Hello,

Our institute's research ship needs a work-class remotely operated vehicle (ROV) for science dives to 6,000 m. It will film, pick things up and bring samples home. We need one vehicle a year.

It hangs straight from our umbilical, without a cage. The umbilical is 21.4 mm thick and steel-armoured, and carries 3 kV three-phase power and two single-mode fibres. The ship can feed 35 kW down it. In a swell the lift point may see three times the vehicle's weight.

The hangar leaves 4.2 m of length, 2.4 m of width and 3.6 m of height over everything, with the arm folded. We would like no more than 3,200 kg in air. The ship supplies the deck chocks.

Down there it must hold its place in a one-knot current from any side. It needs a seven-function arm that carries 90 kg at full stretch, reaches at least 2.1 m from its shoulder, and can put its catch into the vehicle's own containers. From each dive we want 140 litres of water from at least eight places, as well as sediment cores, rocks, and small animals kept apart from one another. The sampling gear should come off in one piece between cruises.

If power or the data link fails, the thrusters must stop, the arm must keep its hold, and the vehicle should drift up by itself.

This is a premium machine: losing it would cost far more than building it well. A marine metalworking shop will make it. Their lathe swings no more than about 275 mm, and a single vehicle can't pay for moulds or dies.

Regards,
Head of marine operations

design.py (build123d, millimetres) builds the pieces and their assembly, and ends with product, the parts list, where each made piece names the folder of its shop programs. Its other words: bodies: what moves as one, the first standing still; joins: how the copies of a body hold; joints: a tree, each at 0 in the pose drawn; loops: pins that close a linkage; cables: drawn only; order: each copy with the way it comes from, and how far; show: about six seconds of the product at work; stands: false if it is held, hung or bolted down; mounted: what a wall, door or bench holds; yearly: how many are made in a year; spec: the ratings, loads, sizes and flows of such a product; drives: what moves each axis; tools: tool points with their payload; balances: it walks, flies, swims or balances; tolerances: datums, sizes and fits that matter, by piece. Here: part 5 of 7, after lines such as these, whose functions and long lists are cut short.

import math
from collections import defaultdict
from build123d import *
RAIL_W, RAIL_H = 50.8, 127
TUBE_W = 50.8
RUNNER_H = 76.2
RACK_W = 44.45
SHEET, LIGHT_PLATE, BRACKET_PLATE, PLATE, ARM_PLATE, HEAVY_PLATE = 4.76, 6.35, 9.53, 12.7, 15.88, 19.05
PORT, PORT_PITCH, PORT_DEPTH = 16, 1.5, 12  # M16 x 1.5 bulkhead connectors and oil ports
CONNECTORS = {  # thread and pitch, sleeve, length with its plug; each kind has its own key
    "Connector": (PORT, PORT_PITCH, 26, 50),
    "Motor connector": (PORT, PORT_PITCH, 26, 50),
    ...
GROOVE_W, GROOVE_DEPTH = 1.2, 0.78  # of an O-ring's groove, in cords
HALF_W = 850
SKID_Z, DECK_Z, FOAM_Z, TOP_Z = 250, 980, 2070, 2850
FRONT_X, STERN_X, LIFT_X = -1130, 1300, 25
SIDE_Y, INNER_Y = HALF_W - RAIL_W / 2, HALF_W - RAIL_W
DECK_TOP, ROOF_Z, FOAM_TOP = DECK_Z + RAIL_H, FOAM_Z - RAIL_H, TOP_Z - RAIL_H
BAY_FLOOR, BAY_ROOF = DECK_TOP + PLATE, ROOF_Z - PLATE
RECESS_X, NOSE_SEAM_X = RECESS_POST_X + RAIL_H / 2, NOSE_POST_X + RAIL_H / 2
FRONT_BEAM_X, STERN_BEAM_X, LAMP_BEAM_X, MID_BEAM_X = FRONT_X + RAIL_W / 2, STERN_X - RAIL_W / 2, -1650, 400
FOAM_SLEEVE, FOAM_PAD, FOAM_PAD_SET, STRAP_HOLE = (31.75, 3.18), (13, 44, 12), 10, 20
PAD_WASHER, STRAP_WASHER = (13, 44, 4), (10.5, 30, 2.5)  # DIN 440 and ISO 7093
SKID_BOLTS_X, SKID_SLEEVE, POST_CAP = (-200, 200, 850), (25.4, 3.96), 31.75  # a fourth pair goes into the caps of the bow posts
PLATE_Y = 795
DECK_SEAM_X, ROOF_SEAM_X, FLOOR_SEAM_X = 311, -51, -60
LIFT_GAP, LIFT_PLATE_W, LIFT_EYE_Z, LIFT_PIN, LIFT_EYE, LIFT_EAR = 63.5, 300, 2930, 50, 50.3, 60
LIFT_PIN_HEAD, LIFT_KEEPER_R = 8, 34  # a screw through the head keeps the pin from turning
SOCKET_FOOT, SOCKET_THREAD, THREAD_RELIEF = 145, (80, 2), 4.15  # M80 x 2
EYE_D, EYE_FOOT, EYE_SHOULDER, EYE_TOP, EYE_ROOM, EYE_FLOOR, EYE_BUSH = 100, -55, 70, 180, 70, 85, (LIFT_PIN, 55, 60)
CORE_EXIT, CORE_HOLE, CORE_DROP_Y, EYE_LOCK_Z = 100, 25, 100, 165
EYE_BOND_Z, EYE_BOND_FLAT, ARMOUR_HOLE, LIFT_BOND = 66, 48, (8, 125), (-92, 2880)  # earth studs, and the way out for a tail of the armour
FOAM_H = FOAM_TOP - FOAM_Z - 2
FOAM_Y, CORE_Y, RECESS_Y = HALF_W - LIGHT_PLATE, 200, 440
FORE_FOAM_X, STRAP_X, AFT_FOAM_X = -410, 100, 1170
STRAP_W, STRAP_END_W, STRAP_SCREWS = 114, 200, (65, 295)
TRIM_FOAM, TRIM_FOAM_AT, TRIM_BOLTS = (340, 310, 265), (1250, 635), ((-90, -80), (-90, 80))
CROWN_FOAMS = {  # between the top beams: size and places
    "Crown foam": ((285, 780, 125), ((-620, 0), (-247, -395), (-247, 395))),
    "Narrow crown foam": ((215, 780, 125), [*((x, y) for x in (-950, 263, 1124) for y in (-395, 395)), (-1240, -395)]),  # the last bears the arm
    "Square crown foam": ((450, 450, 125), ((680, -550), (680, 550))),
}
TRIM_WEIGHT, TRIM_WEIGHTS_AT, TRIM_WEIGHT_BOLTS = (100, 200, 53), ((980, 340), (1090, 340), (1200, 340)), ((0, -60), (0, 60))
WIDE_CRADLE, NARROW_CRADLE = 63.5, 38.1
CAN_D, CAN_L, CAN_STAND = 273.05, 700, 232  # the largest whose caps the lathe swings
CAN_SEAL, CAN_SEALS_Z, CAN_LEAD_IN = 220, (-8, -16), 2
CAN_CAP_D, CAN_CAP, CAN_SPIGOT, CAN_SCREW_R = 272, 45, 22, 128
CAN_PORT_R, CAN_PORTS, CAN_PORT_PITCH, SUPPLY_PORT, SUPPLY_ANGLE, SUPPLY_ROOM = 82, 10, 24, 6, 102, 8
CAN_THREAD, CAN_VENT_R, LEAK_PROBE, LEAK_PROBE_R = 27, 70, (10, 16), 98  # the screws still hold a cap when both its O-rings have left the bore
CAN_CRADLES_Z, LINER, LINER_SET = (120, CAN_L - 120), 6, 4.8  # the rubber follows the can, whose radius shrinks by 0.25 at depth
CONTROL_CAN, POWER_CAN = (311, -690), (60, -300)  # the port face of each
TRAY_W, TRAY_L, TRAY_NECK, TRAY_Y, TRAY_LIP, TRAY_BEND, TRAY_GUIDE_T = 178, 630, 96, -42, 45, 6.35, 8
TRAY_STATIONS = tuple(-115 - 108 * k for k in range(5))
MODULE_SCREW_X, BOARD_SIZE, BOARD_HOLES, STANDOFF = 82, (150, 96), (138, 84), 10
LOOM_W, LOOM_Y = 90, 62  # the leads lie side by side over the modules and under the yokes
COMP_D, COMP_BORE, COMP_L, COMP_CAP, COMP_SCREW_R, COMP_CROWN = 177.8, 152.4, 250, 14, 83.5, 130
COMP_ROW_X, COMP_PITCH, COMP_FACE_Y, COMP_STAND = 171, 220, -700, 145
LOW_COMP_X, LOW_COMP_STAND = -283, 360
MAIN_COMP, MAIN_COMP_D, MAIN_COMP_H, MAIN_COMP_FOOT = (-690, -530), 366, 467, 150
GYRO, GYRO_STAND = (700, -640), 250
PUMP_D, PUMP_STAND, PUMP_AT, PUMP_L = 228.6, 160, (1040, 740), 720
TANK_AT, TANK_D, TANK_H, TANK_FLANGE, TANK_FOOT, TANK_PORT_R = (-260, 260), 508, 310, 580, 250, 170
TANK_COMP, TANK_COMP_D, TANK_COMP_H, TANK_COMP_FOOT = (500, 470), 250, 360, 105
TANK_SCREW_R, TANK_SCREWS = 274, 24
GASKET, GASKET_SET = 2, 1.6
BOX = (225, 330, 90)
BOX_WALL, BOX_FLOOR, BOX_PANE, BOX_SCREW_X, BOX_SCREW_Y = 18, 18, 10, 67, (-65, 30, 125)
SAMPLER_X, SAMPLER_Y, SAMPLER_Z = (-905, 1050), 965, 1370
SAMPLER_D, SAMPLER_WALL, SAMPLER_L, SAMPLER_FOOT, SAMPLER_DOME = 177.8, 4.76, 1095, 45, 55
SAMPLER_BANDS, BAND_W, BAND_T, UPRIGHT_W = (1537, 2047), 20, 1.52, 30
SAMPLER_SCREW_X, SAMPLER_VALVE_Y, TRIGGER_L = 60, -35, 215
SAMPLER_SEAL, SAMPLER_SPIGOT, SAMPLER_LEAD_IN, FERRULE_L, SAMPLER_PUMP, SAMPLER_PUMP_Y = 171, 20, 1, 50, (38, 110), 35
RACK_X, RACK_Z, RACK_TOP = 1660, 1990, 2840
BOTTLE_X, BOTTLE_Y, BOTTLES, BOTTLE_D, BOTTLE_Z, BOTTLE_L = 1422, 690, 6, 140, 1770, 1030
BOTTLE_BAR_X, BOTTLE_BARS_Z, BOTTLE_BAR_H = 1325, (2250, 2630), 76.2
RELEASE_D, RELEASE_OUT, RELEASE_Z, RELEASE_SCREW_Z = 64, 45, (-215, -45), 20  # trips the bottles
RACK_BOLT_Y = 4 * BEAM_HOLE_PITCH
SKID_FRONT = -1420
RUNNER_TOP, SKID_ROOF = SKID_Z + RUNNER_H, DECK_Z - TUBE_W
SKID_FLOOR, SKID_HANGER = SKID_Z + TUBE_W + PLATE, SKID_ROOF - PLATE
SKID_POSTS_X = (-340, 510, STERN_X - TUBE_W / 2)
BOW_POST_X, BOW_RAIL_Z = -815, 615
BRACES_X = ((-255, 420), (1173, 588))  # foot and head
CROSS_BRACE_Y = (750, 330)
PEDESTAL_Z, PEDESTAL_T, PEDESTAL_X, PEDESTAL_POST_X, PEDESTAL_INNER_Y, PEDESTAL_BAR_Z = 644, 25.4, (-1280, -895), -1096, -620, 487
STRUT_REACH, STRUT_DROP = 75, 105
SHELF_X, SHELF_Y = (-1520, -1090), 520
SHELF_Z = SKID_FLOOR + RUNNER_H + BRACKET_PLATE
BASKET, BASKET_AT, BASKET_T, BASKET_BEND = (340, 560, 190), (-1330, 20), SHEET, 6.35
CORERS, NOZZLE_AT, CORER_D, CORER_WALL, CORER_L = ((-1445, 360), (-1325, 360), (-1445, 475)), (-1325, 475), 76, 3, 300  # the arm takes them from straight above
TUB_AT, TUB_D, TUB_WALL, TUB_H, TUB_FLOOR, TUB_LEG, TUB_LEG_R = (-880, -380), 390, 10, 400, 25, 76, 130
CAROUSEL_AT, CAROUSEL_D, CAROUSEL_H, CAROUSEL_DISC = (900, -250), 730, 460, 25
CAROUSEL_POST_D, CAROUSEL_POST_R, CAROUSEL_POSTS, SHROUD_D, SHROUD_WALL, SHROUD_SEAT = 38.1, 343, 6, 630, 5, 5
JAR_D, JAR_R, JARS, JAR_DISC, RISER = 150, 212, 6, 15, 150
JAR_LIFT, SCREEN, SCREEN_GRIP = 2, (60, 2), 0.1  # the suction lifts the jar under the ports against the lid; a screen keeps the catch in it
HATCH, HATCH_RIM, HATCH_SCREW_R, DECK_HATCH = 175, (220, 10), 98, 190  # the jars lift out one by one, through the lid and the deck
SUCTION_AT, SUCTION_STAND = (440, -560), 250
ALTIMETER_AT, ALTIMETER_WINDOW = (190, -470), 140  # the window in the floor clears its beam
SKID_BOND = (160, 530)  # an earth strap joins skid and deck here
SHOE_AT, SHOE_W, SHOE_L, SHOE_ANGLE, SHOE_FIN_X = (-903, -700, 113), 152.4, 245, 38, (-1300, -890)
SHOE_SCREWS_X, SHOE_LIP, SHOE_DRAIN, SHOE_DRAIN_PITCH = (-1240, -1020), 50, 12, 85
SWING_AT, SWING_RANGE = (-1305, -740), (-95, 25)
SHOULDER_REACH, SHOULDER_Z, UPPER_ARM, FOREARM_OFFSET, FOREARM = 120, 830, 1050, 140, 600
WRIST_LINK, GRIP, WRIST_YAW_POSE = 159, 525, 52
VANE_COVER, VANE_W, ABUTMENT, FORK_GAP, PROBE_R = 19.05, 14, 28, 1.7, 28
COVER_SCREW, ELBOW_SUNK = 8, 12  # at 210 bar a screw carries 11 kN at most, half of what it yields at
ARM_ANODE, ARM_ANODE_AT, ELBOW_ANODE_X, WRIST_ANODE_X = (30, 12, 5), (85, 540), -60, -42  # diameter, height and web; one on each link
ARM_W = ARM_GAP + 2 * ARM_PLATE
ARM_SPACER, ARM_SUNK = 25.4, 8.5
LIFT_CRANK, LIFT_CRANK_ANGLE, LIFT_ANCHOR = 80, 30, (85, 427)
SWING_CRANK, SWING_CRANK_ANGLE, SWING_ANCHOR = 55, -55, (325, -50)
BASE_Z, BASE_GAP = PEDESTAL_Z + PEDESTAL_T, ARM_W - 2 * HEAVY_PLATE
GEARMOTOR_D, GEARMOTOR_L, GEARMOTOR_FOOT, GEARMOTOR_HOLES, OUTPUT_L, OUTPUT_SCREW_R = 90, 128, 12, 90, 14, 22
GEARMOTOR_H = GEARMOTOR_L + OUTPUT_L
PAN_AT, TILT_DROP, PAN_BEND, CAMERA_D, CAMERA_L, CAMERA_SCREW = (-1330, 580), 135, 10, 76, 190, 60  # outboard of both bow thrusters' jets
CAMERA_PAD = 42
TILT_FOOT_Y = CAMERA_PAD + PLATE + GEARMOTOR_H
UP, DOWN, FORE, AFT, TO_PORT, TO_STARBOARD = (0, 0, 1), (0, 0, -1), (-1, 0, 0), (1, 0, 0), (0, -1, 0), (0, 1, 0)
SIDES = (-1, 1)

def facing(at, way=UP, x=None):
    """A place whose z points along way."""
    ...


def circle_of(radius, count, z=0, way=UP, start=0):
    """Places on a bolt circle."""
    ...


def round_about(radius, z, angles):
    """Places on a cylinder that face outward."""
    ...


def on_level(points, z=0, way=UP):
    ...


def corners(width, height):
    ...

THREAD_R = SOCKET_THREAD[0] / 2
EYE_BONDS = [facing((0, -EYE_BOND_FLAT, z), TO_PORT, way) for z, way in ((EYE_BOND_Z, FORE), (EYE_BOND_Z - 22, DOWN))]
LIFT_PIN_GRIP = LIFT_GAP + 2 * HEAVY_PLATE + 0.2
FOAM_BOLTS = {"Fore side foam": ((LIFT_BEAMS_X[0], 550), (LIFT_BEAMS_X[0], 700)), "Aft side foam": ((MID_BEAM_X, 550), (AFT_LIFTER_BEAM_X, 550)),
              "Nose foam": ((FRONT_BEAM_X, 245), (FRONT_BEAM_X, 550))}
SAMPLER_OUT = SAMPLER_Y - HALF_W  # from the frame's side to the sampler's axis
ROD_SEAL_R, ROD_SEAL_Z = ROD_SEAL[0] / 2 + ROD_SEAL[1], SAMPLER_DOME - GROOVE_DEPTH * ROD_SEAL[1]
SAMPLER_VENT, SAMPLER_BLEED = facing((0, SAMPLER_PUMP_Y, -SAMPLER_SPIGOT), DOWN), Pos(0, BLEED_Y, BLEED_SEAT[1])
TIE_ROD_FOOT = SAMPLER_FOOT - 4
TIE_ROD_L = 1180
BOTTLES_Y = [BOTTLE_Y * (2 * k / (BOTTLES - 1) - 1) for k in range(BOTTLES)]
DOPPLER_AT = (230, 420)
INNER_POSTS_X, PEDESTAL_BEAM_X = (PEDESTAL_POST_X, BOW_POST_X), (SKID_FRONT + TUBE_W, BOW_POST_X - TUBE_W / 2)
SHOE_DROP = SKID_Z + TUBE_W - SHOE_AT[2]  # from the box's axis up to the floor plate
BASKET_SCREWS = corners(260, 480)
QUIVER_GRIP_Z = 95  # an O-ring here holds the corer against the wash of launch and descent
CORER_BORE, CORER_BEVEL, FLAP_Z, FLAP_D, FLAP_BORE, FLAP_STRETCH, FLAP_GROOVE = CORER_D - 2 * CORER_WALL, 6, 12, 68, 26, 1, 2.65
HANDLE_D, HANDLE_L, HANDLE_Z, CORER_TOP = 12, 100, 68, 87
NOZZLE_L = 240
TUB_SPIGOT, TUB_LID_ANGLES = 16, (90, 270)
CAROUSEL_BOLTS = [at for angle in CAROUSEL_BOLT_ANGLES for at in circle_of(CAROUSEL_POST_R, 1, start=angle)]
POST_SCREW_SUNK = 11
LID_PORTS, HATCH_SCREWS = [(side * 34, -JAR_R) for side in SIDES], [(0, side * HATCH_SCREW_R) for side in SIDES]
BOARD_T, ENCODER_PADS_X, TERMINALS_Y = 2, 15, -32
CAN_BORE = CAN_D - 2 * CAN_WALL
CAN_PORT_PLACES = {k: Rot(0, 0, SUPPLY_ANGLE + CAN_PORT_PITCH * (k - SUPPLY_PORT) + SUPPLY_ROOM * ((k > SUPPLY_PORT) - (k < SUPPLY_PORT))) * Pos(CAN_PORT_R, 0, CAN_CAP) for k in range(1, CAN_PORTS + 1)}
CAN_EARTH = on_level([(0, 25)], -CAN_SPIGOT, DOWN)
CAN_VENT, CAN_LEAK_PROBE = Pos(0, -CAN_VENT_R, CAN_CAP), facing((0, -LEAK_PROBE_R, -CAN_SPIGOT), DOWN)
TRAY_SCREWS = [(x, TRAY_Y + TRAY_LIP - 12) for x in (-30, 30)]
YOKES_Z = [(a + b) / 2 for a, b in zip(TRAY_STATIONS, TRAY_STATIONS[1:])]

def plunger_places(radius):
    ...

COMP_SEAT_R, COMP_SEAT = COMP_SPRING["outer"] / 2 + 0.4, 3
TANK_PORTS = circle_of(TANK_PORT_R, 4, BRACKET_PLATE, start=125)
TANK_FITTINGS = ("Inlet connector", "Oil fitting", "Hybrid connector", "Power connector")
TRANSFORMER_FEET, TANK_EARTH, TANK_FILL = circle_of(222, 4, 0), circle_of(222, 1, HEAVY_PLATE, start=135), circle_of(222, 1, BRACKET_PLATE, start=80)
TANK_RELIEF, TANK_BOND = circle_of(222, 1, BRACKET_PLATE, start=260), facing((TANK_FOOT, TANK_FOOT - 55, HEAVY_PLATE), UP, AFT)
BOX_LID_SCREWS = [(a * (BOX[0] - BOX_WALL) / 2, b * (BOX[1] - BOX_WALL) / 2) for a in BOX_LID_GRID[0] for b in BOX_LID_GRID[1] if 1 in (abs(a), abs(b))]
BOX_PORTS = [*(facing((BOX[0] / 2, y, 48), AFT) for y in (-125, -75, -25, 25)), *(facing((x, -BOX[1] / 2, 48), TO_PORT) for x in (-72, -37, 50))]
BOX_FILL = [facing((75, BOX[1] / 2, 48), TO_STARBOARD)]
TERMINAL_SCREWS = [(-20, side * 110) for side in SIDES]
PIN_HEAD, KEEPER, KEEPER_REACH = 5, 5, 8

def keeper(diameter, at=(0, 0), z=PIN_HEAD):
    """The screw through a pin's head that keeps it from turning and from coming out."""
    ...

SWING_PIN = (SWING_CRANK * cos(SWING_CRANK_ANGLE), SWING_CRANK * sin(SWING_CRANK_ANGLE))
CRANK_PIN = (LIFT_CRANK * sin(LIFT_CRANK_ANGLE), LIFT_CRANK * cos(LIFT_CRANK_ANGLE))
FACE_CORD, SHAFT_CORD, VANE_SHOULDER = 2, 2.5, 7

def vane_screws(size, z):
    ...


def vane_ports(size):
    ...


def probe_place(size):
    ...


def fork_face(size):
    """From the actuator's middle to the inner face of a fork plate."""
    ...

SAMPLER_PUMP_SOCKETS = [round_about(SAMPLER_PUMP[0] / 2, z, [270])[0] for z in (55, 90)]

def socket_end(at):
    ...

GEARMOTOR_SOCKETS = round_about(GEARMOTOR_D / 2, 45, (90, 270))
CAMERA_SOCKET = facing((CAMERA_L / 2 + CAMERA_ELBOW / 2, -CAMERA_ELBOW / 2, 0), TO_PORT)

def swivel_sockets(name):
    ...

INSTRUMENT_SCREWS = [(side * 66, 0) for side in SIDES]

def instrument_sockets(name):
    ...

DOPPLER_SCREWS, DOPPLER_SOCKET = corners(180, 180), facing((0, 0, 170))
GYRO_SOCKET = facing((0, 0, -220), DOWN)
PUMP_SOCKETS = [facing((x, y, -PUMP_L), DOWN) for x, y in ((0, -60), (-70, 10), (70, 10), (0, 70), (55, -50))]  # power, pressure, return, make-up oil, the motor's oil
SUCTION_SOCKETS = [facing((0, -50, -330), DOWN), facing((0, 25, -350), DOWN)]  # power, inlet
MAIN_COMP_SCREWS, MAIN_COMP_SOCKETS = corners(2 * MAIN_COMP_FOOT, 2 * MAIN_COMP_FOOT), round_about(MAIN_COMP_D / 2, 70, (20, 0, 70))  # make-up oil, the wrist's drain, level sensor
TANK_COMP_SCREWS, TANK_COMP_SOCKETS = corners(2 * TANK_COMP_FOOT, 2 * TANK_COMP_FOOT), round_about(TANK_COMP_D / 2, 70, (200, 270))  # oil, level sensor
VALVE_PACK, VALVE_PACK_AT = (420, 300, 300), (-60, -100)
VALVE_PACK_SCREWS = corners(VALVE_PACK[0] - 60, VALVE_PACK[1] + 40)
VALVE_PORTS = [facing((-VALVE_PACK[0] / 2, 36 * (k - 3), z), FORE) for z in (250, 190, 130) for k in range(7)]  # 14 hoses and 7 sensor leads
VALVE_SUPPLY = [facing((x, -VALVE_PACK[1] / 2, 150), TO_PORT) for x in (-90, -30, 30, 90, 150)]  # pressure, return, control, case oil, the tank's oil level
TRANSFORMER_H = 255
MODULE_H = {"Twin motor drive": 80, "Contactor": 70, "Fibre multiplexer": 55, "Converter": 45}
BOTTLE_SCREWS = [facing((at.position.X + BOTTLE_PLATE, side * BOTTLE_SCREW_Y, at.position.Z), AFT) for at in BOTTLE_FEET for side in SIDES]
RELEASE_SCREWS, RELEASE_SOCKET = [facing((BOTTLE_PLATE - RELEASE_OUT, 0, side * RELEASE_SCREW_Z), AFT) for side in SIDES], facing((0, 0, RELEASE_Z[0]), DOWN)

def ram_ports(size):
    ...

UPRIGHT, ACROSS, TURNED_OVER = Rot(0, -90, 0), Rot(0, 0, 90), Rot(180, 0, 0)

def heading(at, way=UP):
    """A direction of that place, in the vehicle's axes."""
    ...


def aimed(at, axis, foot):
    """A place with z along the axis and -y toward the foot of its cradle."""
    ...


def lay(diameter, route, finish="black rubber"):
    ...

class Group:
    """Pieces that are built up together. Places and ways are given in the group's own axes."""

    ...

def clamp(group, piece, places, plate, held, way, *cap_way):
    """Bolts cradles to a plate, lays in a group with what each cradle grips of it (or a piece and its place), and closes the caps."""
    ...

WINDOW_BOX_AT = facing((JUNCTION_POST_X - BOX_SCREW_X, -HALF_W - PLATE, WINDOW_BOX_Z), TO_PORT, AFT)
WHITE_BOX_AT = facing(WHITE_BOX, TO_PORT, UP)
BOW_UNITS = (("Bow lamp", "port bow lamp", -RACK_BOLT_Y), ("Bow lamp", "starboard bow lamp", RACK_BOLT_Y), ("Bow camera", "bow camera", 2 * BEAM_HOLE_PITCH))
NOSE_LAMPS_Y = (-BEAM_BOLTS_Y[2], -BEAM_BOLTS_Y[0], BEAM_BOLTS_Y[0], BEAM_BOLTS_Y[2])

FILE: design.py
# ---------------------------------------------------------------- Cans, tank, boxes and compensators


def pressure_can(name, at, contents, wiring, fittings):
    """wiring: for each port, the stations of the tray that its leads go to; fittings: the ports that have another connector than the plain one."""
    can = Group(name, at)
    tube = can.put("Can tube")
    liners = [can.in_place("Can liner", Pos(0, 0, z - NARROW_CRADLE / 2), "wound", glue=tube) for z in CAN_CRADLES_Z]
    heads = can.within(f"{name} blank end", TURNED_OVER), can.within(f"{name} rack", Pos(0, 0, CAN_L))
    for head, piece in zip(heads, ("Blank cap", "Connector cap")):
        head.put(piece)
        for z in CAN_SEALS_Z:
            head.put("Can O-ring", Pos(0, 0, z), DOWN)
    rack, inside, pins = heads[1], Pos(0, 0, -CAN_SPIGOT), CAN_CAP - PORT_DEPTH
    for k, place in CAN_PORT_PLACES.items():
        rack.connect(f"{name} {k}", place, fittings.get(k, "Connector"))
    (x, y, _), (a, b, _) = CAN_PORT_PLACES[SUPPLY_PORT].position, CAN_EARTH[0].position
    rack.earth(CAN_EARTH[0], 3, (x, y - 6, pins), (x, y - 6, -CAN_SPIGOT - 20), (a, b, -CAN_SPIGOT - 20))
    rack.each("Relief valve", [CAN_VENT], 40)
    rack.each("Leak probe", [CAN_LEAK_PROBE], 30)
    rack.put("Can tray", inside, DOWN)
    rack.screws(6, 16, [inside * p for p in on_level(TRAY_SCREWS, -SHEET, DOWN)])
    rack.put("Tray guide", inside * Pos(0, 0, -TRAY_L - TRAY_GUIDE_T), DOWN)
    rack.screws(6, 25, [inside * p for p in on_level(TRAY_SCREWS, -TRAY_L - TRAY_GUIDE_T, DOWN)], washer=True)
    rack.each("Lock nut M6", [inside * p for p in on_level(TRAY_SCREWS, SHEET - TRAY_L)], 25)
    for z, piece in zip(TRAY_STATIONS, contents):
        station = inside * facing((0, TRAY_Y, z), TO_STARBOARD, AFT)
        if piece == "Output board":
            rack.each("Standoff", [station * p for p in on_level(corners(*BOARD_HOLES))], 20)
            rack.put(piece, station * Pos(0, 0, STANDOFF), TO_STARBOARD)
            rack.screws(3, 8, [station * p for p in on_level(corners(*BOARD_HOLES), STANDOFF + BOARD_T)])
        else:
            shoe = rack.within(f"{name} heat shoe {TRAY_STATIONS.index(z) + 1}", inside * Pos(0, 0, z))
            shoe.put("Gap pad", way=TO_PORT, glue=shoe.put("Heat shoe"))
            rack.take(shoe, TO_PORT)
            rack.put(piece, station, TO_STARBOARD)
            rack.screws(4, 16, [station * Pos(side * MODULE_SCREW_X, 0, 4) for side in SIDES])
    for z, pair in zip(YOKES_Z, zip(contents, contents[1:])):
        if "Output board" not in pair:
            yoke = rack.within(f"{name} yoke {YOKES_Z.index(z) + 1}", inside * Pos(0, 0, z))
            yoke.put("Tray yoke")
            yoke.each("Spring plunger", plunger_places(CAN_BORE / 2), 40)
            rack.take(yoke, TO_STARBOARD)
            rack.screws(4, 16, [inside * facing((side * MODULE_SCREW_X, TRAY_Y - SHEET, z), TO_PORT) for side in SIDES])

    def terminal(station, x):
        return x, TRAY_Y + MODULE_H.get(contents[station], STANDOFF + BOARD_T), TRAY_STATIONS[station] - CAN_SPIGOT - TERMINALS_Y

    leads = [(place.position + Vector(0, 4 * (n - (len(stations) - 1) / 2)), 5 if len(stations) == 1 else 3.5, station)
             for place, stations in zip(CAN_PORT_PLACES.values(), wiring) for n, station in enumerate(stations)]
    for k, ((x, y, _), diameter, station) in enumerate(leads):
        end = terminal(station, LOOM_W * (0.5 - k / (len(leads) - 1)))
        rack.wire(diameter, (x, y, pins), (x, y, -CAN_SPIGOT - 26), (end[0], LOOM_Y, -72), (end[0], LOOM_Y, end[2]), end)
    if "Fibre multiplexer" in contents:
        (x, y, _), end = CAN_PORT_PLACES[SUPPLY_PORT].position, terminal(contents.index("Fibre multiplexer"), 0)
        rack.wire(2, (x, y + 6, pins), (x, y + 6, -105), (end[0], y, end[2]), end)  # the fibre
    x, z = LOOM_W / 2 + 13, -CAN_SPIGOT - LEAK_PROBE[1]
    end = terminal(contents.index("Contactor" if "Contactor" in contents else "Fibre multiplexer"), x)
    rack.wire(2, (0, -LEAK_PROBE_R, z), (0, -LEAK_PROBE_R, z - 10), (x, -70, z), (x, TRAY_Y + TRAY_LIP, z), (x, LOOM_Y - 14, z - 30), (x, LOOM_Y - 14, end[2]), end)  # the leak probe's
    for k in range(len(contents) - 1):  # the bus, from station to station
        start, end = (terminal(station, (-1) ** k * (LOOM_W / 2 + 6)) for station in (k, k + 1))
        rack.wire(5, start, (start[0], LOOM_Y - 6, start[2]), (end[0], LOOM_Y - 6, end[2]), end)
    for head, way, z in zip(heads, (DOWN, UP), (-CAN_CAP, CAN_L + CAN_CAP)):
        can.take(head, way, CAN_L)
        can.screws(8, 70, circle_of(CAN_SCREW_R, 6, z, way))
    return can, *liners


def compensator(name, at):
    unit = Group(name, at)
    shell = unit.put("Compensator shell")
    unit.put("Compensator cap", TURNED_OVER, DOWN)
    unit.screws(5, 25, circle_of(COMP_SCREW_R, 4, -COMP_CAP, DOWN, 45))
    unit.put("Compensator spring", Pos(0, 0, -COMP_SEAT))
    unit.put("Compensator piston")
    unit.put("Rolling diaphragm")
    unit.put("Compensator cap", Pos(0, 0, COMP_L))
    unit.screws(5, 25, circle_of(COMP_SCREW_R, 4, COMP_L + COMP_CAP, start=45))
    unit.connect(name, Pos(0, 0, COMP_L + COMP_CAP + 22), "Oil fitting")
    return unit, shell


def transformer_tank(rov):
    tank = rov.within("tank", Pos(*TANK_AT, BAY_FLOOR))
    floor = tank.put("Tank floor")
    wall = tank.put("Tank wall", Pos(0, 0, HEAVY_PLATE), weld=floor)
    rim = HEAVY_PLATE + TANK_H + PLATE
    tank.put("Tank flange", Pos(0, 0, rim - PLATE), weld=wall)
    tank.put("Transformer", Pos(0, 0, HEAVY_PLATE), travel=400)
    tank.screws(8, 16, [Pos(0, 0, HEAVY_PLATE + 6) * at for at in TRANSFORMER_FEET])
    lid = Pos(0, 0, rim + GASKET_SET)
    (x, y, z), (a, b, _), (c, d, _) = (lid * TANK_PORTS[0]).position, TANK_EARTH[0].position, TANK_PORTS[2].position
    tank.earth(TANK_EARTH[0], 4, (x - 4, y + 4, z - PORT_DEPTH), (x - 4, y + 4, z - 35), (a, b, z - 35))
    tank.wire(2, (x + 5, y + 2, z - PORT_DEPTH), (x + 5, y + 2, z - 28), (c + 5, d + 2, z - 28), (c + 5, d + 2, z - PORT_DEPTH))  # the fibre
    tank.put("Tank gasket", Pos(0, 0, rim + (GASKET_SET - GASKET) / 2))
    tank.put("Tank lid", lid)
    tank.screws(8, 25, [lid * at for at in circle_of(TANK_SCREW_R, TANK_SCREWS, BRACKET_PLATE, start=15)])
    tank.each("Fill valve", [lid * at for at in TANK_FILL], 30)
    tank.each("Relief valve", [lid * at for at in TANK_RELIEF], 40)
    for k, (at, fitting) in enumerate(zip(TANK_PORTS, TANK_FITTINGS), 1):
        tank.connect(f"tank {k}", lid * at, fitting)
        if fitting in CONNECTORS:
            x, y, z = (lid * at).position
            tank.wire(8, (x, y, z - PORT_DEPTH), (x, y, z - 45), (0.3 * x, 0.3 * y, z - 45), (0.3 * x, 0.3 * y, HEAVY_PLATE + TRANSFORMER_H))
    rov.take(tank, TO_STARBOARD, 1200)
    rov.screws(12, 35, [tank.at * at for at in on_level(corners(2 * TANK_FOOT, 2 * TANK_FOOT), HEAVY_PLATE)], into="deck", washer=True)
    rov.bond("tank", tank.at * TANK_BOND)
    rov.bond("deck by the tank", tank.at * TANK_BOND * Pos(120, 0, -HEAVY_PLATE) * Rot(0, 0, 180), "deck")
    at = Pos(*TANK_COMP, BAY_FLOOR)
    rov.put("Tank compensator", at, TO_STARBOARD, 700)
    rov.screws(10, 30, [at * p for p in on_level(TANK_COMP_SCREWS, 18)], into="deck")
    for name, place in zip(("oil", "level"), TANK_COMP_SOCKETS):
        rov.socket(f"tank compensator {name}", at * socket_end(place))


def junction_box(rov, name, at, lids, way, screw_way=()):
    box = rov.within(name, at)
    box.put("Junction box" if len(lids) > 1 else "White junction box")
    box.put("Terminal rail", Pos(TERMINAL_SCREWS[0][0], 0, BOX_FLOOR))
    box.screws(3, 8, on_level(TERMINAL_SCREWS, BOX_FLOOR + 3))
    for k, place in enumerate(BOX_PORTS, 1):
        box.connect(f"{name} {k}", place, "Oil fitting" if k == len(BOX_PORTS) else "Connector")
        if k < len(BOX_PORTS):
            side, y, z = 1 if k <= 4 else -1, 32 * ((k - 1) % 4) - 72, place.position.Z - 10
            box.wire(4, *((place * Pos(0, 0, -depth)).position for depth in (PORT_DEPTH, 34)), *((TERMINAL_SCREWS[0][0] + side * x, y, z) for x in (45, 23)))
    box.each("Fill valve", BOX_FILL, 30)
    rov.take(box, way)
    rov.screws(8, 25, [at * facing((BOX_SCREW_X, y, -PLATE), DOWN) for y in BOX_SCREW_Y], via=screw_way, washer=True)
    rov.put("Box gasket", at * Pos(0, 0, BOX[2] + (GASKET_SET - GASKET) / 2), way)
    z = BOX[2] + GASKET_SET
    for piece, thickness in lids:
        rov.put(piece, at * Pos(0, 0, z), way)
        z += thickness
    rov.screws(6, round(z - BOX[2] + 12), [at * p for p in on_level(BOX_LID_SCREWS, z)])


def swivel_unit(rov, piece, name, at, grip, length, **plate):
    rov.put(piece, at, heading(at), 60)
    rov.screws(12, length, [at * facing((0, 0, -grip), DOWN)], **plate)
    for k, place in enumerate(swivel_sockets(piece), 1):
        rov.socket(f"{name} {k}", at * socket_end(place))


def instrument(group, piece, at, plate, way=UP):
    group.put(piece, at, way, 60)
    group.screws(8, 20, [at * p for p in on_level(INSTRUMENT_SCREWS, 10)], into=plate)
    for k, place in enumerate(instrument_sockets(piece), 1):
        group.socket(f"{piece.lower()} {k}", at * socket_end(place))


def machinery_bay(rov):
    at = Pos(*MAIN_COMP, BAY_FLOOR)
    rov.put("Main compensator", at, [(0, -MAIN_COMP[1], 0), (-900, 0, 0)])
    rov.screws(10, 30, [at * p for p in on_level(MAIN_COMP_SCREWS, 18)], into="deck")
    for name, place in zip(("oil", "drain", "level"), MAIN_COMP_SOCKETS):
        rov.socket(f"main compensator {name}", at * socket_end(place))
    swivel_unit(rov, "Stern camera", "stern camera", facing((1150, 330, DECK_TOP), DOWN, AFT), PLATE, 35, through="deck")
    x, y = POWER_CAN
    at = aimed((x, y + CAN_CAP, BAY_ROOF - CAN_STAND), TO_STARBOARD, UP)
    fittings = {k: "Power connector" if k == SUPPLY_PORT else "Motor connector" for k in range(2, CAN_PORTS + 1)}
    can = pressure_can("power can", at * Rot(0, 0, 180), ["Contactor", *["Twin motor drive"] * 4], [[station] for station in (0, 1, 1, 2, 2, 0, 3, 3, 4, 4)], fittings)  # its cradles hang, its heat shoes lie below
    clamp(rov, "Can cradle", [at * Pos(0, 0, z) for z in CAN_CRADLES_Z], "roof", can, [(0, 0, -10), (0, 1500, 0)])
    transformer_tank(rov)
    x, y = CONTROL_CAN
    at = aimed((x, y + CAN_CAP + CAN_L, BAY_FLOOR + CAN_STAND), TO_PORT, DOWN)
    wiring = [1, 4], [3], [3], [3, 2], [2], [4], [3], [0, 1, 2], [3], [3]
    can = pressure_can("control can", at, [*["Output board"] * 3, "Fibre multiplexer", "Converter"], wiring, {SUPPLY_PORT: "Hybrid connector"})
    clamp(rov, "Can cradle", [at * Pos(0, 0, z) for z in CAN_CRADLES_Z], "deck", can, [(0, 0, 10), (0, -1500, 0)])
    at = aimed((*PUMP_AT, BAY_FLOOR + PUMP_STAND), TO_STARBOARD, DOWN)
    clamp(rov, "Pump cradle", [at * Pos(0, 0, z) for z in (-110, -560)], "deck", ("Pump unit", at), [(0, 0, 140), (900, 0, 0)], (900, 0, 0))
    for name, place in zip(("power", "pressure", "return", "make-up", "motor oil"), PUMP_SOCKETS):
        rov.socket(f"pump {name}", at * socket_end(place))
    y = COMP_FACE_Y + COMP_L + COMP_CAP + 22
    for k in (0, -1, 1):
        at = aimed((COMP_ROW_X + k * COMP_PITCH, y, BAY_ROOF - COMP_STAND), TO_PORT, UP)
        clamp(rov, "Compensator cradle", [at * Pos(0, 0, 170 if k else 80)], "roof", compensator(f"compensator {k + 2}", at), TO_PORT)
    at = aimed((LOW_COMP_X, y, BAY_FLOOR + LOW_COMP_STAND), TO_PORT, DOWN)
    clamp(rov, "Tall cradle", [at * Pos(0, 0, COMP_L / 2)], "deck", compensator("compensator 4", at), TO_PORT)
    at = aimed((*GYRO, BAY_ROOF - GYRO_STAND), TO_PORT, UP)
    clamp(rov, "Gyro cradle", [at * Pos(0, 0, -110)], "roof", ("Gyro", at), TO_PORT)
    rov.socket("gyro", at * socket_end(GYRO_SOCKET))
    junction_box(rov, "white box", WHITE_BOX_AT, [("Box lid", LIGHT_PLATE)], [(0, -10, 0), (-130, 0, 0), (0, -400, 0)])
    junction_box(rov, "window box", WINDOW_BOX_AT, [("Box pane", BOX_PANE), ("Window frame", LIGHT_PLATE)], [(0, -300, 0)], [(250, 0, 0), (0, -300, 0)])


# ---------------------------------------------------------------- Foam, rack, samplers and lift point


def stern_rack(rov):
    rack, low, high = Group("rack"), RACK_Z + RACK_W / 2, RACK_TOP - RACK_W / 2
    inner, outer = [], []
    for side in SIDES:
        y, way = side * (HALF_W - RACK_W / 2), (0, side, 0)
        inner.append(rack.put("Rack post", Pos(STERN_X + RACK_W / 2, y, RACK_Z) * UPRIGHT, way))
        rails = [rack.put("Rack side rail", Pos(0, y, z), way, weld=inner[-1]) for z in (low, high)]
        outer.append(rack.put("Rack post", Pos(RACK_X - RACK_W / 2, y, RACK_Z) * UPRIGHT, way, weld=rails))
    for z in (low, (low + high) / 2, high):
        rack.put("Rack rail", Pos(RACK_X - RACK_W / 2, 0, z) * ACROSS, AFT, weld=outer)
    for z in BOTTLE_BARS_Z:
        rack.put("Bottle bar", facing((BOTTLE_BAR_X - PLATE / 2, 0, z), AFT, TO_STARBOARD), FORE, weld=inner)
    bolts = []
    for side, post in zip(SIDES, inner):
        for z in (ROOF_Z, FOAM_TOP):
            bolts.append(facing((STERN_X, side * RACK_BOLT_Y, z + RAIL_H / 2), AFT, (0, side, 0)))
            rack.put("Rack tab", bolts[-1], FORE, weld=post)
    rov.take(rack, AFT)
    rov.screws(12, 45, [at * Pos(0, 0, BRACKET_PLATE) for at in bolts], washer=True)


def water_bottles(rov):
    """They move a little aft and lift out of the rack; the outer two then free the rack's own screws."""
    at = Pos(BOTTLE_BAR_X + RELEASE_OUT, 0, BOTTLE_BARS_Z[1])
    rov.put("Bottle release", at, [(60, 0, 0), (0, 0, 500)])
    rov.screws(8, 25, [at * screw for screw in RELEASE_SCREWS], washer=True)
    rov.socket("bottle release", at * socket_end(RELEASE_SOCKET))
    for y in BOTTLES_Y:
        bottle = Pos(BOTTLE_X, y, BOTTLE_Z)
        rov.unit([("Water bottle", bottle), ("Bottle band", bottle)], [(30, 0, 0), (0, 0, 1200)])
        rov.screws(8, 25, [bottle * screw for screw in BOTTLE_SCREWS], washer=True)
        x, z, head = BOTTLE_BAR_X + 14, BOTTLE_BARS_Z[1] + RELEASE_Z[1], BOTTLE_Z + BOTTLE_L  # a lanyard holds each bottle open
        start, level = (at.position.X, y / 25), head - abs(y) / 40
        lay(2, [("frame", p) for p in ((*start, z), (*start, level), (x, math.copysign(60, y), level), (x, y, level), (x, y, head + 30), (BOTTLE_X + 2, y, head + 64))], "white nylon")


def foam_pack(rov):
    level = Pos(0, 0, FOAM_TOP - FOAM_H / 2)
    stern = rov.put("Stern foam", level, AFT)
    stern_rack(rov)
    mid, fore = (rov.put(name, level, TO_PORT, 1200) for name in ("Mid core foam", "Fore core foam"))
    recess = rov.put("Recess foam", level, FORE, 1500, glue=fore)
    flanks = {}
    for side in SIDES:
        way = (0, side, 0)
        at = level * Pos(0, side * (FOAM_Y + CORE_Y) / 2, 0) * Rot(90 - 90 * side, 0, 0)
        flanks[side] = [rov.put("Aft side foam", at, way, 700, glue=[mid, stern]), rov.put("Fore side foam", at, way, 700, glue=fore)]
        nose = rov.put("Nose foam", level * Pos(0, side * PLATE_Y / 2, 0), FORE, 1100, glue=recess)
        flanks[side] += recess, nose
        rov.put("Cheek foam", facing((0, FOAM_Y if side > 0 else -PLATE_Y, FOAM_TOP), TO_PORT, AFT), way, glue=nose)
        seats = [Pos(x, side * y, TOP_Z) for bolts in FOAM_BOLTS.values() for x, y in bolts]
        rov.each("Foam pad", [at * Pos(0, 0, (FOAM_PAD_SET - FOAM_PAD[2]) / 2) for at in seats], 30)
        rov.each("Pad washer", [at * Pos(0, 0, FOAM_PAD_SET) for at in seats], 30)
        rov.screws(12, 180, [at * Pos(0, 0, FOAM_PAD_SET + PAD_WASHER[2]) for at in seats])
        strap = level * facing((STRAP_X, side * FOAM_Y, 0), way, AFT)
        rov.put("Foam strap", strap, way)
        seats = [strap * p for p in on_level(corners(2 * STRAP_SCREWS[0], 2 * STRAP_SCREWS[1]), LIGHT_PLATE)]
        rov.each("Strap washer", seats, 20)
        rov.screws(10, 45, [at * Pos(0, 0, STRAP_WASHER[2]) for at in seats])
    for name, (_, places) in CROWN_FOAMS.items():
        for x, y in places:
            rov.put(name, Pos(x, y, FOAM_TOP), UP if x > FRONT_X else [(-200, 0, 0), (0, 0, -400)], glue=flanks[math.copysign(1, y)][sum(x < seam for seam in (STRAP_X, FORE_FOAM_X, RECESS_X))])

def side_sampler(rov, name, at):
    sampler, top = rov.within(name, at), SAMPLER_FOOT + SAMPLER_L
    sampler.put("Sampler base")
    sampler.put("Sampler O-ring", Pos(0, 0, SAMPLER_FOOT + SAMPLER_SPIGOT / 2))
    sampler.put("Tie rod", Pos(0, 0, TIE_ROD_FOOT + TIE_ROD_L))
    shell = sampler.within(f"{name} shell")
    tube = shell.put("Sampler tube", Pos(0, 0, SAMPLER_FOOT + FERRULE_L))
    for z, inward, way in ((SAMPLER_FOOT, UP, DOWN), (top, DOWN, UP)):
        shell.put("Sampler ferrule", facing((0, 0, z), inward), way, weld=tube)
    sampler.take(shell, travel=1300)
    dome = sampler.within(f"{name} dome", Pos(0, 0, top))
    dome.put("Sampler dome")
    dome.put("Sampler O-ring", Pos(0, 0, -SAMPLER_SPIGOT / 2), DOWN)
    dome.each("Vent valve", [SAMPLER_VENT], 40)
    dome.each("Bleed valve", [SAMPLER_BLEED], 40)
    sampler.take(dome)
    sampler.put("Stem O-ring", Pos(0, 0, top + (SAMPLER_DOME + ROD_SEAL_Z) / 2))
    sampler.put("Sampler stem", Pos(0, 0, top + SAMPLER_DOME))
    outboard = heading(at, TO_PORT)
    rov.take(sampler, outboard)
    rov.screws(10, 25, [at * facing((side * SAMPLER_SCREW_X, 0, -BRACKET_PLATE), DOWN) for side in SIDES])
    for z in SAMPLER_BANDS:
        band = at * Pos(0, 0, z - SAMPLER_Z)
        rov.put("Sampler band", band, outboard)
        rov.screws(6, 10, [band * facing((side * (SAMPLER_D / 2 + BAND_T), SAMPLER_OUT - UPRIGHT_W / 2, 0), (side, 0, 0)) for side in SIDES])
    valve, pump = (at * facing((0, y, 0), DOWN, AFT) for y in (SAMPLER_VALVE_Y, SAMPLER_PUMP_Y))
    rov.put("Sampler pump", pump, DOWN)
    for k, place in enumerate(SAMPLER_PUMP_SOCKETS, 1):
        rov.socket(f"{name} pump {k}", pump * socket_end(place))
    rov.unit([("Drain valve", valve), ("Drain valve handle", valve)], DOWN)


LIFT_AXIS = Pos(LIFT_X, 0, LIFT_EYE_Z)


def lift_point(rov):
    head = rov.within("termination", LIFT_AXIS, "termination")
    head.put("Eye bush", facing((-EYE_BUSH[2] / 2, 0, 0), AFT), FORE, press=head.put("Termination eye"))
    head.in_place("Resin cone", Pos(0, 0, SOCKET_FOOT), "poured", glue=head.put("Termination"))
    head.each("Set screw", round_about(THREAD_R + 12, EYE_LOCK_Z, [270]), 30)
    for name, at in zip(("armour", "eye"), EYE_BONDS):
        head.bond(name, at)
    rov.take(head)
    pin = LIFT_AXIS * facing((-LIFT_GAP / 2 - HEAVY_PLATE, 0, 0), AFT, DOWN)
    rov.put("Circlip 50", pin * Pos(0, 0, LIFT_PIN_GRIP), AFT, snap=rov.put("Lift pin", pin, FORE))
    rov.screws(5, 20, [pin * facing((LIFT_KEEPER_R, 0, -LIFT_PIN_HEAD), DOWN)])
    rov.bond("lift plate", facing((LIFT_X + LIFT_GAP / 2 + HEAVY_PLATE, *LIFT_BOND), AFT, TO_PORT))


def gearmotor(group, name, at, body, turning, way):
    pair = group.unit([("Gearmotor case", at, body), ("Gearmotor output", at, turning)], way, 60)
    for k, place in enumerate(GEARMOTOR_SOCKETS, 1):
        group.socket(f"{name} {k}", at * socket_end(place), body)
    GEARMOTORS[name] = pair
    return [at * p for p in on_level(corners(GEARMOTOR_HOLES, GEARMOTOR_HOLES), GEARMOTOR_FOOT)]


GEARMOTORS = {}
PAN_HEAD = Pos(*PAN_AT, BAY_ROOF - GEARMOTOR_H)
TILT_AXIS = PAN_HEAD * Pos(0, 0, -TILT_DROP)


def bow_lamps(rov):
    for piece, name, y in BOW_UNITS:
        swivel_unit(rov, piece, name, facing((FRONT_X, y, ROOF_Z + RAIL_H / 2), FORE, DOWN), RAIL_W, 70)


def cameras_and_sensors(rov):
    for k, y in enumerate(NOSE_LAMPS_Y, 1):
        swivel_unit(rov, "Nose lamp", f"nose lamp {k}", facing((LAMP_BEAM_X, y, FOAM_TOP), DOWN, FORE), RAIL_H, 150)
    for piece, x, y in (("Strobe", -1490, -690), ("Acoustic beacon", -1225, -610), ("Scanning sonar", -1500, 0)):
        instrument(rov, piece, Pos(x, y, TOP_Z + PLATE), "Nose plate")
    rov.screws(8, 25, gearmotor(rov, "pan", facing((*PAN_AT, BAY_ROOF), DOWN, AFT), "frame", "pan head", DOWN), into="roof")
    rov.put("Pan bracket", PAN_HEAD, DOWN, body="pan head")
    rov.screws(6, 20, [PAN_HEAD * p for p in circle_of(OUTPUT_SCREW_R, 4, -LIGHT_PLATE, DOWN, 45)], body="pan head")
    head = rov.within("camera head", TILT_AXIS, "camera")
    feet = gearmotor(head, "tilt", facing((0, TILT_FOOT_Y, 0), TO_PORT, UP), "pan head", "camera", TO_PORT)
    plate = facing((0, CAMERA_PAD + PLATE, 0), TO_PORT, AFT)
    head.put("Camera plate", plate, TO_PORT)
    head.screws(6, 20, [plate * p for p in circle_of(OUTPUT_SCREW_R, 4, PLATE - 6.7, start=45)])
    head.put("Zoom camera", way=TO_PORT)
    head.screws(6, 25, [plate * p for p in on_level([(side * CAMERA_SCREW, 0) for side in SIDES], 0, DOWN)])
    head.socket("zoom camera", socket_end(CAMERA_SOCKET))
    rov.take(head, DOWN)
    for at in feet:
        rov.screws(8, 30, [TILT_AXIS * at], body="pan head", via=[(at.position.X, 0, 0), (0, 0, -300)])
    rov.each("Lock nut M8", [TILT_AXIS * at * facing((0, 0, -GEARMOTOR_FOOT - LIGHT_PLATE), DOWN) for at in feet], 25, "pan head")


# ---------------------------------------------------------------- Skid


def diagonal(foot, head):
    run = Vector(head) - Vector(foot)
    return Pos(*foot) * Rot(0, 0, math.degrees(math.atan2(run.Y, run.X))) * Rot(0, -math.degrees(math.asin(run.Z / run.length)), 0)


def skid_frame(skid):
    runners, rails, bow_posts = [], [], []
    for side in SIDES:
        y, way = side * SIDE_Y, (0, side, 0)
        runners.append(runner := skid.put("Skid runner", Pos(0, y, SKID_Z + RUNNER_H / 2), way))
        posts = [skid.put("Skid post", Pos(x, y, RUNNER_TOP) * UPRIGHT, way, weld=runner) for x in SKID_POSTS_X]
        rails.append(rail := skid.put("Skid top rail", Pos(0, y, SKID_ROOF + TUBE_W / 2), way, weld=posts))
        for piece, (foot, head) in zip(("Fore brace", "Aft brace"), BRACES_X):
            skid.put(piece, diagonal((foot, y, RUNNER_TOP), (head, y, SKID_ROOF)), way, weld=[runner, rail])
        bow_posts.append(post := skid.put("Bow post", Pos(BOW_POST_X, y, RUNNER_TOP) * UPRIGHT, way, weld=runner))
        skid.put("Bow post cap", Pos(BOW_POST_X, y, DECK_Z), weld=post)
        for x in SKID_BOLTS_X:
            skid.put("Skid sleeve", Pos(x, y, SKID_ROOF), weld=rail)
        skid.put("Bow rail", Pos(BOW_POST_X + TUBE_W / 2, y, BOW_RAIL_Z), way, weld=[post, posts[0]])
    low = {x: skid.put("Skid cross tube", Pos(x, 0, SKID_Z + TUBE_W / 2) * ACROSS, DOWN, weld=runners) for x in (SKID_FRONT + TUBE_W / 2, BOW_POST_X, SKID_POSTS_X[0], FLOOR_SEAM_X, *SKID_POSTS_X[1:])}
    high = [skid.put("Skid cross tube", Pos(x, 0, SKID_ROOF + TUBE_W / 2) * ACROSS, weld=rails) for x in SKID_POSTS_X]
    beam = skid.put("Pedestal beam", Pos(PEDESTAL_BEAM_X[0], PEDESTAL_INNER_Y, SKID_Z + TUBE_W / 2), DOWN, weld=list(low.values())[:2])
    floor = skid.put("Fore floor plate", Pos(0, 0, SKID_FLOOR - PLATE), FORE, 1400, weld=[beam, *(tube for x, tube in low.items() if x <= FLOOR_SEAM_X)])
    skid.put("Aft floor plate", Pos(0, 0, SKID_FLOOR - PLATE), AFT, 1400, weld=[tube for x, tube in low.items() if x >= FLOOR_SEAM_X])
    hanger = skid.put("Hanger plate", Pos(0, 0, SKID_HANGER), FORE, 1100, weld=high[:2])
    for side in SIDES:
        skid.put("Cross brace", diagonal((SKID_POSTS_X[0], side * CROSS_BRACE_Y[0], SKID_FLOOR), (SKID_POSTS_X[0], side * CROSS_BRACE_Y[1], SKID_HANGER)), FORE, 1200, weld=[floor, hanger])
    post = skid.put("Pedestal post", Pos(PEDESTAL_POST_X, -SIDE_Y, RUNNER_TOP) * UPRIGHT, TO_PORT, weld=runners[0])
    skid.put("Pedestal bar", Pos(PEDESTAL_POST_X + TUBE_W / 2, -SIDE_Y, PEDESTAL_BAR_Z), TO_PORT, weld=[post, bow_posts[0]])
    legs = [post, *(skid.put("Pedestal inner post", Pos(x, PEDESTAL_INNER_Y, SKID_FLOOR) * UPRIGHT, weld=floor) for x in INNER_POSTS_X)]
    for x, foot in ((PEDESTAL_POST_X - TUBE_W / 2, post), (BOW_POST_X - TUBE_W / 2, bow_posts[0])):
        legs.append(skid.put("Pedestal strut", diagonal((x, -SIDE_Y, PEDESTAL_Z - STRUT_DROP), (x - STRUT_REACH, -SIDE_Y, PEDESTAL_Z)), TO_PORT, weld=foot))
    skid.put("Pedestal plate", Pos(0, 0, PEDESTAL_Z), FORE, weld=[*legs, bow_posts[0]])
    z = SKID_FLOOR + RUNNER_H / 2
    bearers = [skid.put("Shelf rail", Pos(0, side * SHELF_Y, z), weld=floor) for side in SIDES]
    front = skid.put("Shelf front", Pos(SHELF_X[0] + TUBE_W / 2, 0, z) * ACROSS, FORE, weld=bearers)
    skid.put("Shelf grating", Pos(0, 0, SHELF_Z - BRACKET_PLATE), weld=[*bearers, front])


CAROUSEL_BASE = Pos(*CAROUSEL_AT, SKID_FLOOR + CAROUSEL_DISC)


def carousel(skid):
    unit = skid.within("sampling carousel", CAROUSEL_BASE)
    unit.put("Carousel base")
    posts = circle_of(CAROUSEL_POST_R, CAROUSEL_POSTS, start=30)
    unit.each("Carousel post", posts, 60)
    unit.screws(10, 35, [at * facing((0, 0, POST_SCREW_SUNK - CAROUSEL_DISC), DOWN) for at in posts])
    unit.each("Carousel riser", on_level(corners(GEARMOTOR_HOLES, GEARMOTOR_HOLES)), 60)
    unit.screws(8, 180, gearmotor(unit, "carousel", Pos(0, 0, RISER), "frame", "carousel", UP))
    disc = Pos(0, 0, RISER + GEARMOTOR_H)
    plate = unit.put("Jar disc", disc, body="carousel")
    unit.screws(6, 30, [disc * p for p in circle_of(OUTPUT_SCREW_R, 4, JAR_DISC, start=45)], body="carousel", washer=True)
    for at in circle_of(JAR_R, JARS, JAR_DISC, start=30):
        unit.put("Sample jar", disc * at, travel=700, body="carousel", rests=plate)
    unit.put("Carousel shroud", Pos(0, 0, -SHROUD_SEAT), travel=600)
    top = Pos(0, 0, CAROUSEL_H) * TURNED_OVER
    lid = unit.within("carousel top", top)
    lid.put("Jar screen", Pos(*LID_PORTS[0], -SCREEN[1]), press=lid.put("Carousel lid"))
    for name, at in zip(("suction", "nozzle"), on_level(LID_PORTS, -CAROUSEL_DISC, DOWN)):
        lid.connect(f"carousel {name}", at, "Hose tail")
    unit.take(lid)
    unit.screws(10, 45, [top * p for p in circle_of(CAROUSEL_POST_R, CAROUSEL_POSTS, -CAROUSEL_DISC, DOWN, 30)], washer=True)
    hatch = Pos(JAR_R, 0, CAROUSEL_H + CAROUSEL_DISC)
    unit.put("Jar hatch", hatch)
    unit.screws(8, 30, [hatch * p for p in on_level(HATCH_SCREWS, HATCH_RIM[1])], washer=True)
    skid.take(unit, AFT, 900)
    skid.screws(10, 40, [CAROUSEL_BASE * at for at in CAROUSEL_BOLTS], into="floor", washer=True)


def science_skid(rov):
    skid = Group("skid")
    skid_frame(skid)
    at = aimed((*SUCTION_AT, SKID_HANGER - SUCTION_STAND), TO_PORT, UP)
    clamp(skid, "Suction cradle", [at * Pos(0, 0, -120)], "Hanger plate", ("Suction pump", at), [(0, 0, -110), (1100, 0, 0)], (1100, 0, 0))
    for name, place in zip(("power", "inlet"), SUCTION_SOCKETS):
        skid.socket(f"suction {name}", at * socket_end(place))
    instrument(skid, "Altimeter", facing((*ALTIMETER_AT, SKID_HANGER), DOWN, AFT), "Hanger plate", [(0, 0, -20), (0, -ALTIMETER_AT[1], 0), (1300, 0, 0)])
    at = facing((*VALVE_PACK_AT, SKID_HANGER), DOWN, AFT)
    skid.put("Valve pack", at, [(0, 0, -20), (-1500, 0, 0)])
    skid.screws(10, 30, [at * p for p in on_level(VALVE_PACK_SCREWS, 18)], into="Hanger plate")
    for name, place in (*enumerate(VALVE_PORTS, 1), *zip(("pressure", "return", "control", "oil", "level"), VALVE_SUPPLY)):
        skid.socket(f"valve {name}", at * socket_end(place))
    instrument(skid, "Water probe", Pos(-210, -330, SKID_FLOOR) * Rot(0, 0, -90), "floor")
    at = Pos(*DOPPLER_AT, SKID_FLOOR)
    skid.put("Doppler log", at, travel=60)
    skid.screws(8, 25, [at * p for p in on_level(DOPPLER_SCREWS, 12)], into="floor")
    skid.socket("doppler log", at * socket_end(DOPPLER_SOCKET))
    carousel(skid)
    at = Pos(*TRIM_FOAM_AT, SKID_FLOOR)
    skid.put("Trim foam", at, AFT)
    skid.screws(12, 45, [at * p for p in on_level(TRIM_BOLTS, -PLATE, DOWN)], through="floor")
    for at in on_level(TRIM_WEIGHTS_AT, SKID_FLOOR):
        skid.put("Trim weight", at, travel=100)
        skid.screws(10, 65, [at * p for p in on_level(TRIM_WEIGHT_BOLTS, TRIM_WEIGHT[2])], into="floor")
    for x, y in ((-560, 650), (-560, -690), (700, 690), (330, -700)):
        skid.put("Anode", Pos(x, y, SKID_FLOOR), travel=60)
        skid.screws(10, 30, [Pos(x, y, SKID_FLOOR + 18)], into="floor")

    at = Pos(*TUB_AT, SKID_FLOOR + TUB_LEG)
    for leg in circle_of(TUB_LEG_R, 3, -TUB_LEG):
        skid.put("Tub leg", at * leg)
    tub = skid.within("tub", at)
    tub.put("Tub wall", Pos(0, 0, TUB_FLOOR), weld=tub.put("Tub floor"))
    skid.take(tub, travel=600)
    skid.screws(8, 120, [at * p for p in circle_of(TUB_LEG_R, 3, TUB_FLOOR)], into="floor", washer=True)
    skid.put("Tub lid", at * Pos(0, 0, TUB_FLOOR + TUB_H))
    skid.screws(6, 25, [at * p for p in round_about(TUB_D / 2, TUB_FLOOR + TUB_H - TUB_SPIGOT / 2, TUB_LID_ANGLES)])
    at = Pos(*BASKET_AT, SHELF_Z)
    skid.put("Basket", at)
    skid.screws(8, 16, [at * p for p in on_level(BASKET_SCREWS, BASKET_T)], into="Shelf grating")
    quivers = [skid.put("Corer quiver", at) for at in on_level((*CORERS, NOZZLE_AT), SHELF_Z)]
    skid.screws(8, 20, on_level((*CORERS, NOZZLE_AT), SHELF_Z + 10), into="Shelf grating")
    skid.each("Quiver O-ring", on_level((*CORERS, NOZZLE_AT), SHELF_Z + QUIVER_GRIP_Z), 60)
    skid.put("Suction nozzle", Pos(*NOZZLE_AT, SHELF_Z + 20), rests=quivers[-1])
    skid.socket("nozzle", Pos(*NOZZLE_AT, SHELF_Z + 20 + NOZZLE_L))
    for k, ((x, y), quiver) in enumerate(zip(CORERS, quivers), 1):
        corer = skid.within(f"corer {k}", Pos(x, y, SHELF_Z + 20))
        corer.put("Corer head", Pos(0, 0, CORER_L), glue=corer.put("Corer tube", rests=quiver))
        corer.put("Corer flap", Pos(0, 0, CORER_L + FLAP_Z))
        corer.put("Corer handle", facing((-HANDLE_L / 2, 0, CORER_L + HANDLE_Z), AFT), FORE)
        corer.put("Set screw", Pos(0, 0, CORER_L + HANDLE_Z + HANDLE_D / 2 + 12))
        skid.take(corer)

    skid.bond("skid", facing((*SKID_BOND, SKID_ROOF), UP, TO_STARBOARD), "Hanger plate")

    shoe = skid.within("shoe", Pos(*SHOE_AT))
    box = shoe.put("Shoe box", ACROSS * Rot(SHOE_ANGLE, 0, 0))
    fins = [facing((0, y, 0), TO_PORT, AFT) for y in (0, SHOE_L + SHEET)]
    for at, way in zip(fins, (TO_PORT, TO_STARBOARD)):
        shoe.put("Shoe fin", at, way, weld=box)
    skid.take(shoe, DOWN)
    skid.screws(10, 16, [shoe.at * at * facing((x - SHOE_AT[0], SHOE_DROP - SHEET, 17 - SHOE_LIP), TO_PORT) for at in fins for x in SHOE_SCREWS_X], into="floor")

    rov.bond("deck over the skid", facing((*SKID_BOND, BAY_FLOOR), UP, TO_STARBOARD), "deck")
    rov.take(skid, DOWN, 800)
    bolts = [(x, side * SIDE_Y) for x in SKID_BOLTS_X for side in SIDES]
    rov.screws(16, 200, on_level(bolts, DECK_TOP))
    rov.each("Lock nut M16", on_level(bolts, SKID_ROOF, DOWN), 30)
    for side in SIDES:
        rov.screws(16, 150, [Pos(BOW_POST_X, side * SIDE_Y, DECK_TOP)], via=[(70, 0, 0), (0, side * 300, 0)])


# ---------------------------------------------------------------- Arm, folded

SWING = Pos(*SWING_AT, 0)
SHOULDER = SWING * facing((-SHOULDER_REACH, 0, SHOULDER_Z), TO_PORT, AFT)
ELBOW_AT = SHOULDER * Pos(0, UPPER_ARM, 0)
FOREARM_AT = SWING * Pos(-SHOULDER_REACH - FOREARM_OFFSET, 0, SHOULDER_Z + UPPER_ARM)
PITCH_AT = FOREARM_AT * facing((0, 0, -FOREARM), TO_PORT, UP)
PITCH_OUT = PITCH_AT * Rot(0, 0, -90)
YAW_AT = PITCH_OUT * Pos(-WRIST_LINK, 0, 0) * Rot(-90, 0, 0)
YAW_OUT = YAW_AT * Rot(0, 0, -WRIST_YAW_POSE)
HAND = YAW_OUT * facing((0, 0, 0), FORE, TO_PORT)
FINGERS = [HAND * Rot(0, 0, turn_by) * facing((0, 0, 0), AFT, TO_STARBOARD) for turn_by in (0, 180)]
BASE_MID = BASE_Z + HEAVY_PLATE + BASE_GAP / 2
SWING_RAM_ENDS = SWING * Pos(*SWING_ANCHOR, BASE_MID), SWING * Pos(*SWING_PIN, BASE_MID)
LIFT_RAM_ENDS = SHOULDER * Pos(*LIFT_ANCHOR, 0), SHOULDER * Pos(*CRANK_PIN, 0)
ACTUATORS = {}  # its name: the fixed and the moving copy


def ram(group, name, size, ends, pin_axis, way):
    rear, eye = (at.position for at in ends)
    along = (eye - rear).normalized()
    at = facing(rear, along.cross(Vector(pin_axis)), along)
    title = name.capitalize()
    ACTUATORS[name] = group.unit([(f"{title} cylinder barrel", at, f"{name} barrel"), (f"{title} cylinder rod", at * Pos((eye - rear).length - size["closed"], 0, 0), f"{name} rod")], way)
    for k, place in enumerate(ram_ports(size), 1):
        group.socket(f"{name} {k}", at * place, f"{name} barrel")


def pivot(group, piece, diameter, at, body):
    """A headed pin across the width of the arm, about that place."""
    head = at * Pos(0, 0, ARM_W / 2)
    group.put(piece, head, heading(at), 200, body)
    group.screws(KEEPER, 16, [head * keeper(diameter)], body=body)


def vane_actuator(name, kind, size, at, output, fixed, moving):
    """output: where the shaft lies, with its vane toward -x."""
    unit, half = Group(f"{name} actuator", at, fixed), size["width"] / 2
    body = unit.put(f"{kind} chamber")
    unit.put(f"{kind} abutment energiser", glue=body)
    unit.put(f"{kind} abutment seal")
    rotor = Group(f"{name} rotor", output, moving)
    wing = rotor.within(f"{name} shaft and vane")
    ACTUATORS[name] = [body, wing.put(f"{kind} vane", way=FORE, braze=wing.put(f"{kind} vane shaft"))]
    rotor.take(wing)
    rotor.put(f"{kind} vane energiser", way=FORE, glue=ACTUATORS[name][1])
    rotor.put(f"{kind} vane seal", way=FORE)
    unit.take(rotor)
    for side, end in zip((1, -1), (Location(), TURNED_OVER)):
        unit.put(f"{kind} face O-ring", end * Pos(0, 0, half - GROOVE_DEPTH * FACE_CORD / 2), (0, 0, side))
        lid = unit.within(f"{name} {'upper' if side > 0 else 'lower'} cover", end * Pos(0, 0, half))
        cover = lid.put("Wrist tapped cover" if kind == "Wrist" and side < 0 else f"{kind} cover")
        lid.put(f"{kind} hub seal", way=DOWN, press=cover)
        unit.take(lid, (0, 0, side))
        unit.put(f"{kind} bush", end * Pos(0, 0, half + VANE_COVER), (0, 0, side), press=cover)
        if side > 0:
            probe = Pos(0, 0, half) * probe_place(size)
            unit.put(f"{kind} angle probe", probe, heading(probe), glue=cover)
            unit.socket(f"{name} probe", probe * Pos(0, 0, 4))
    for k, place in enumerate(vane_ports(size), 1):
        unit.connect(f"{name} {k}", place, "Hose nipple")
    if kind == "Wrist":
        unit.screws(COVER_SCREW, 80, vane_screws(size, half + VANE_COVER - ARM_SUNK))
    return unit


def arm_anode(group, at, body=None):
    group.each("Arm anode", [at], 30, body)
    group.screws(6, 16, [at * Pos(0, 0, ARM_ANODE[2])], body=body)


def forks(group, kind, size, at, body, anode_x):
    face = fork_face(size)
    upper, lower = Group(f"{body} fork", at, body), Group(f"{body} fork with anode", at, body)
    upper.put(f"{kind} magnet ring", Pos(0, 0, face - size["skin"] - 1.2), DOWN, glue=upper.put(f"{kind} fork", Pos(0, 0, face)))
    group.take(upper, heading(at))
    lower.put(f"{kind} fork", Pos(0, 0, -face - size["fork"]))
    arm_anode(lower, facing((anode_x, 0, -face - size["fork"]), DOWN))
    group.take(lower, heading(at, DOWN))
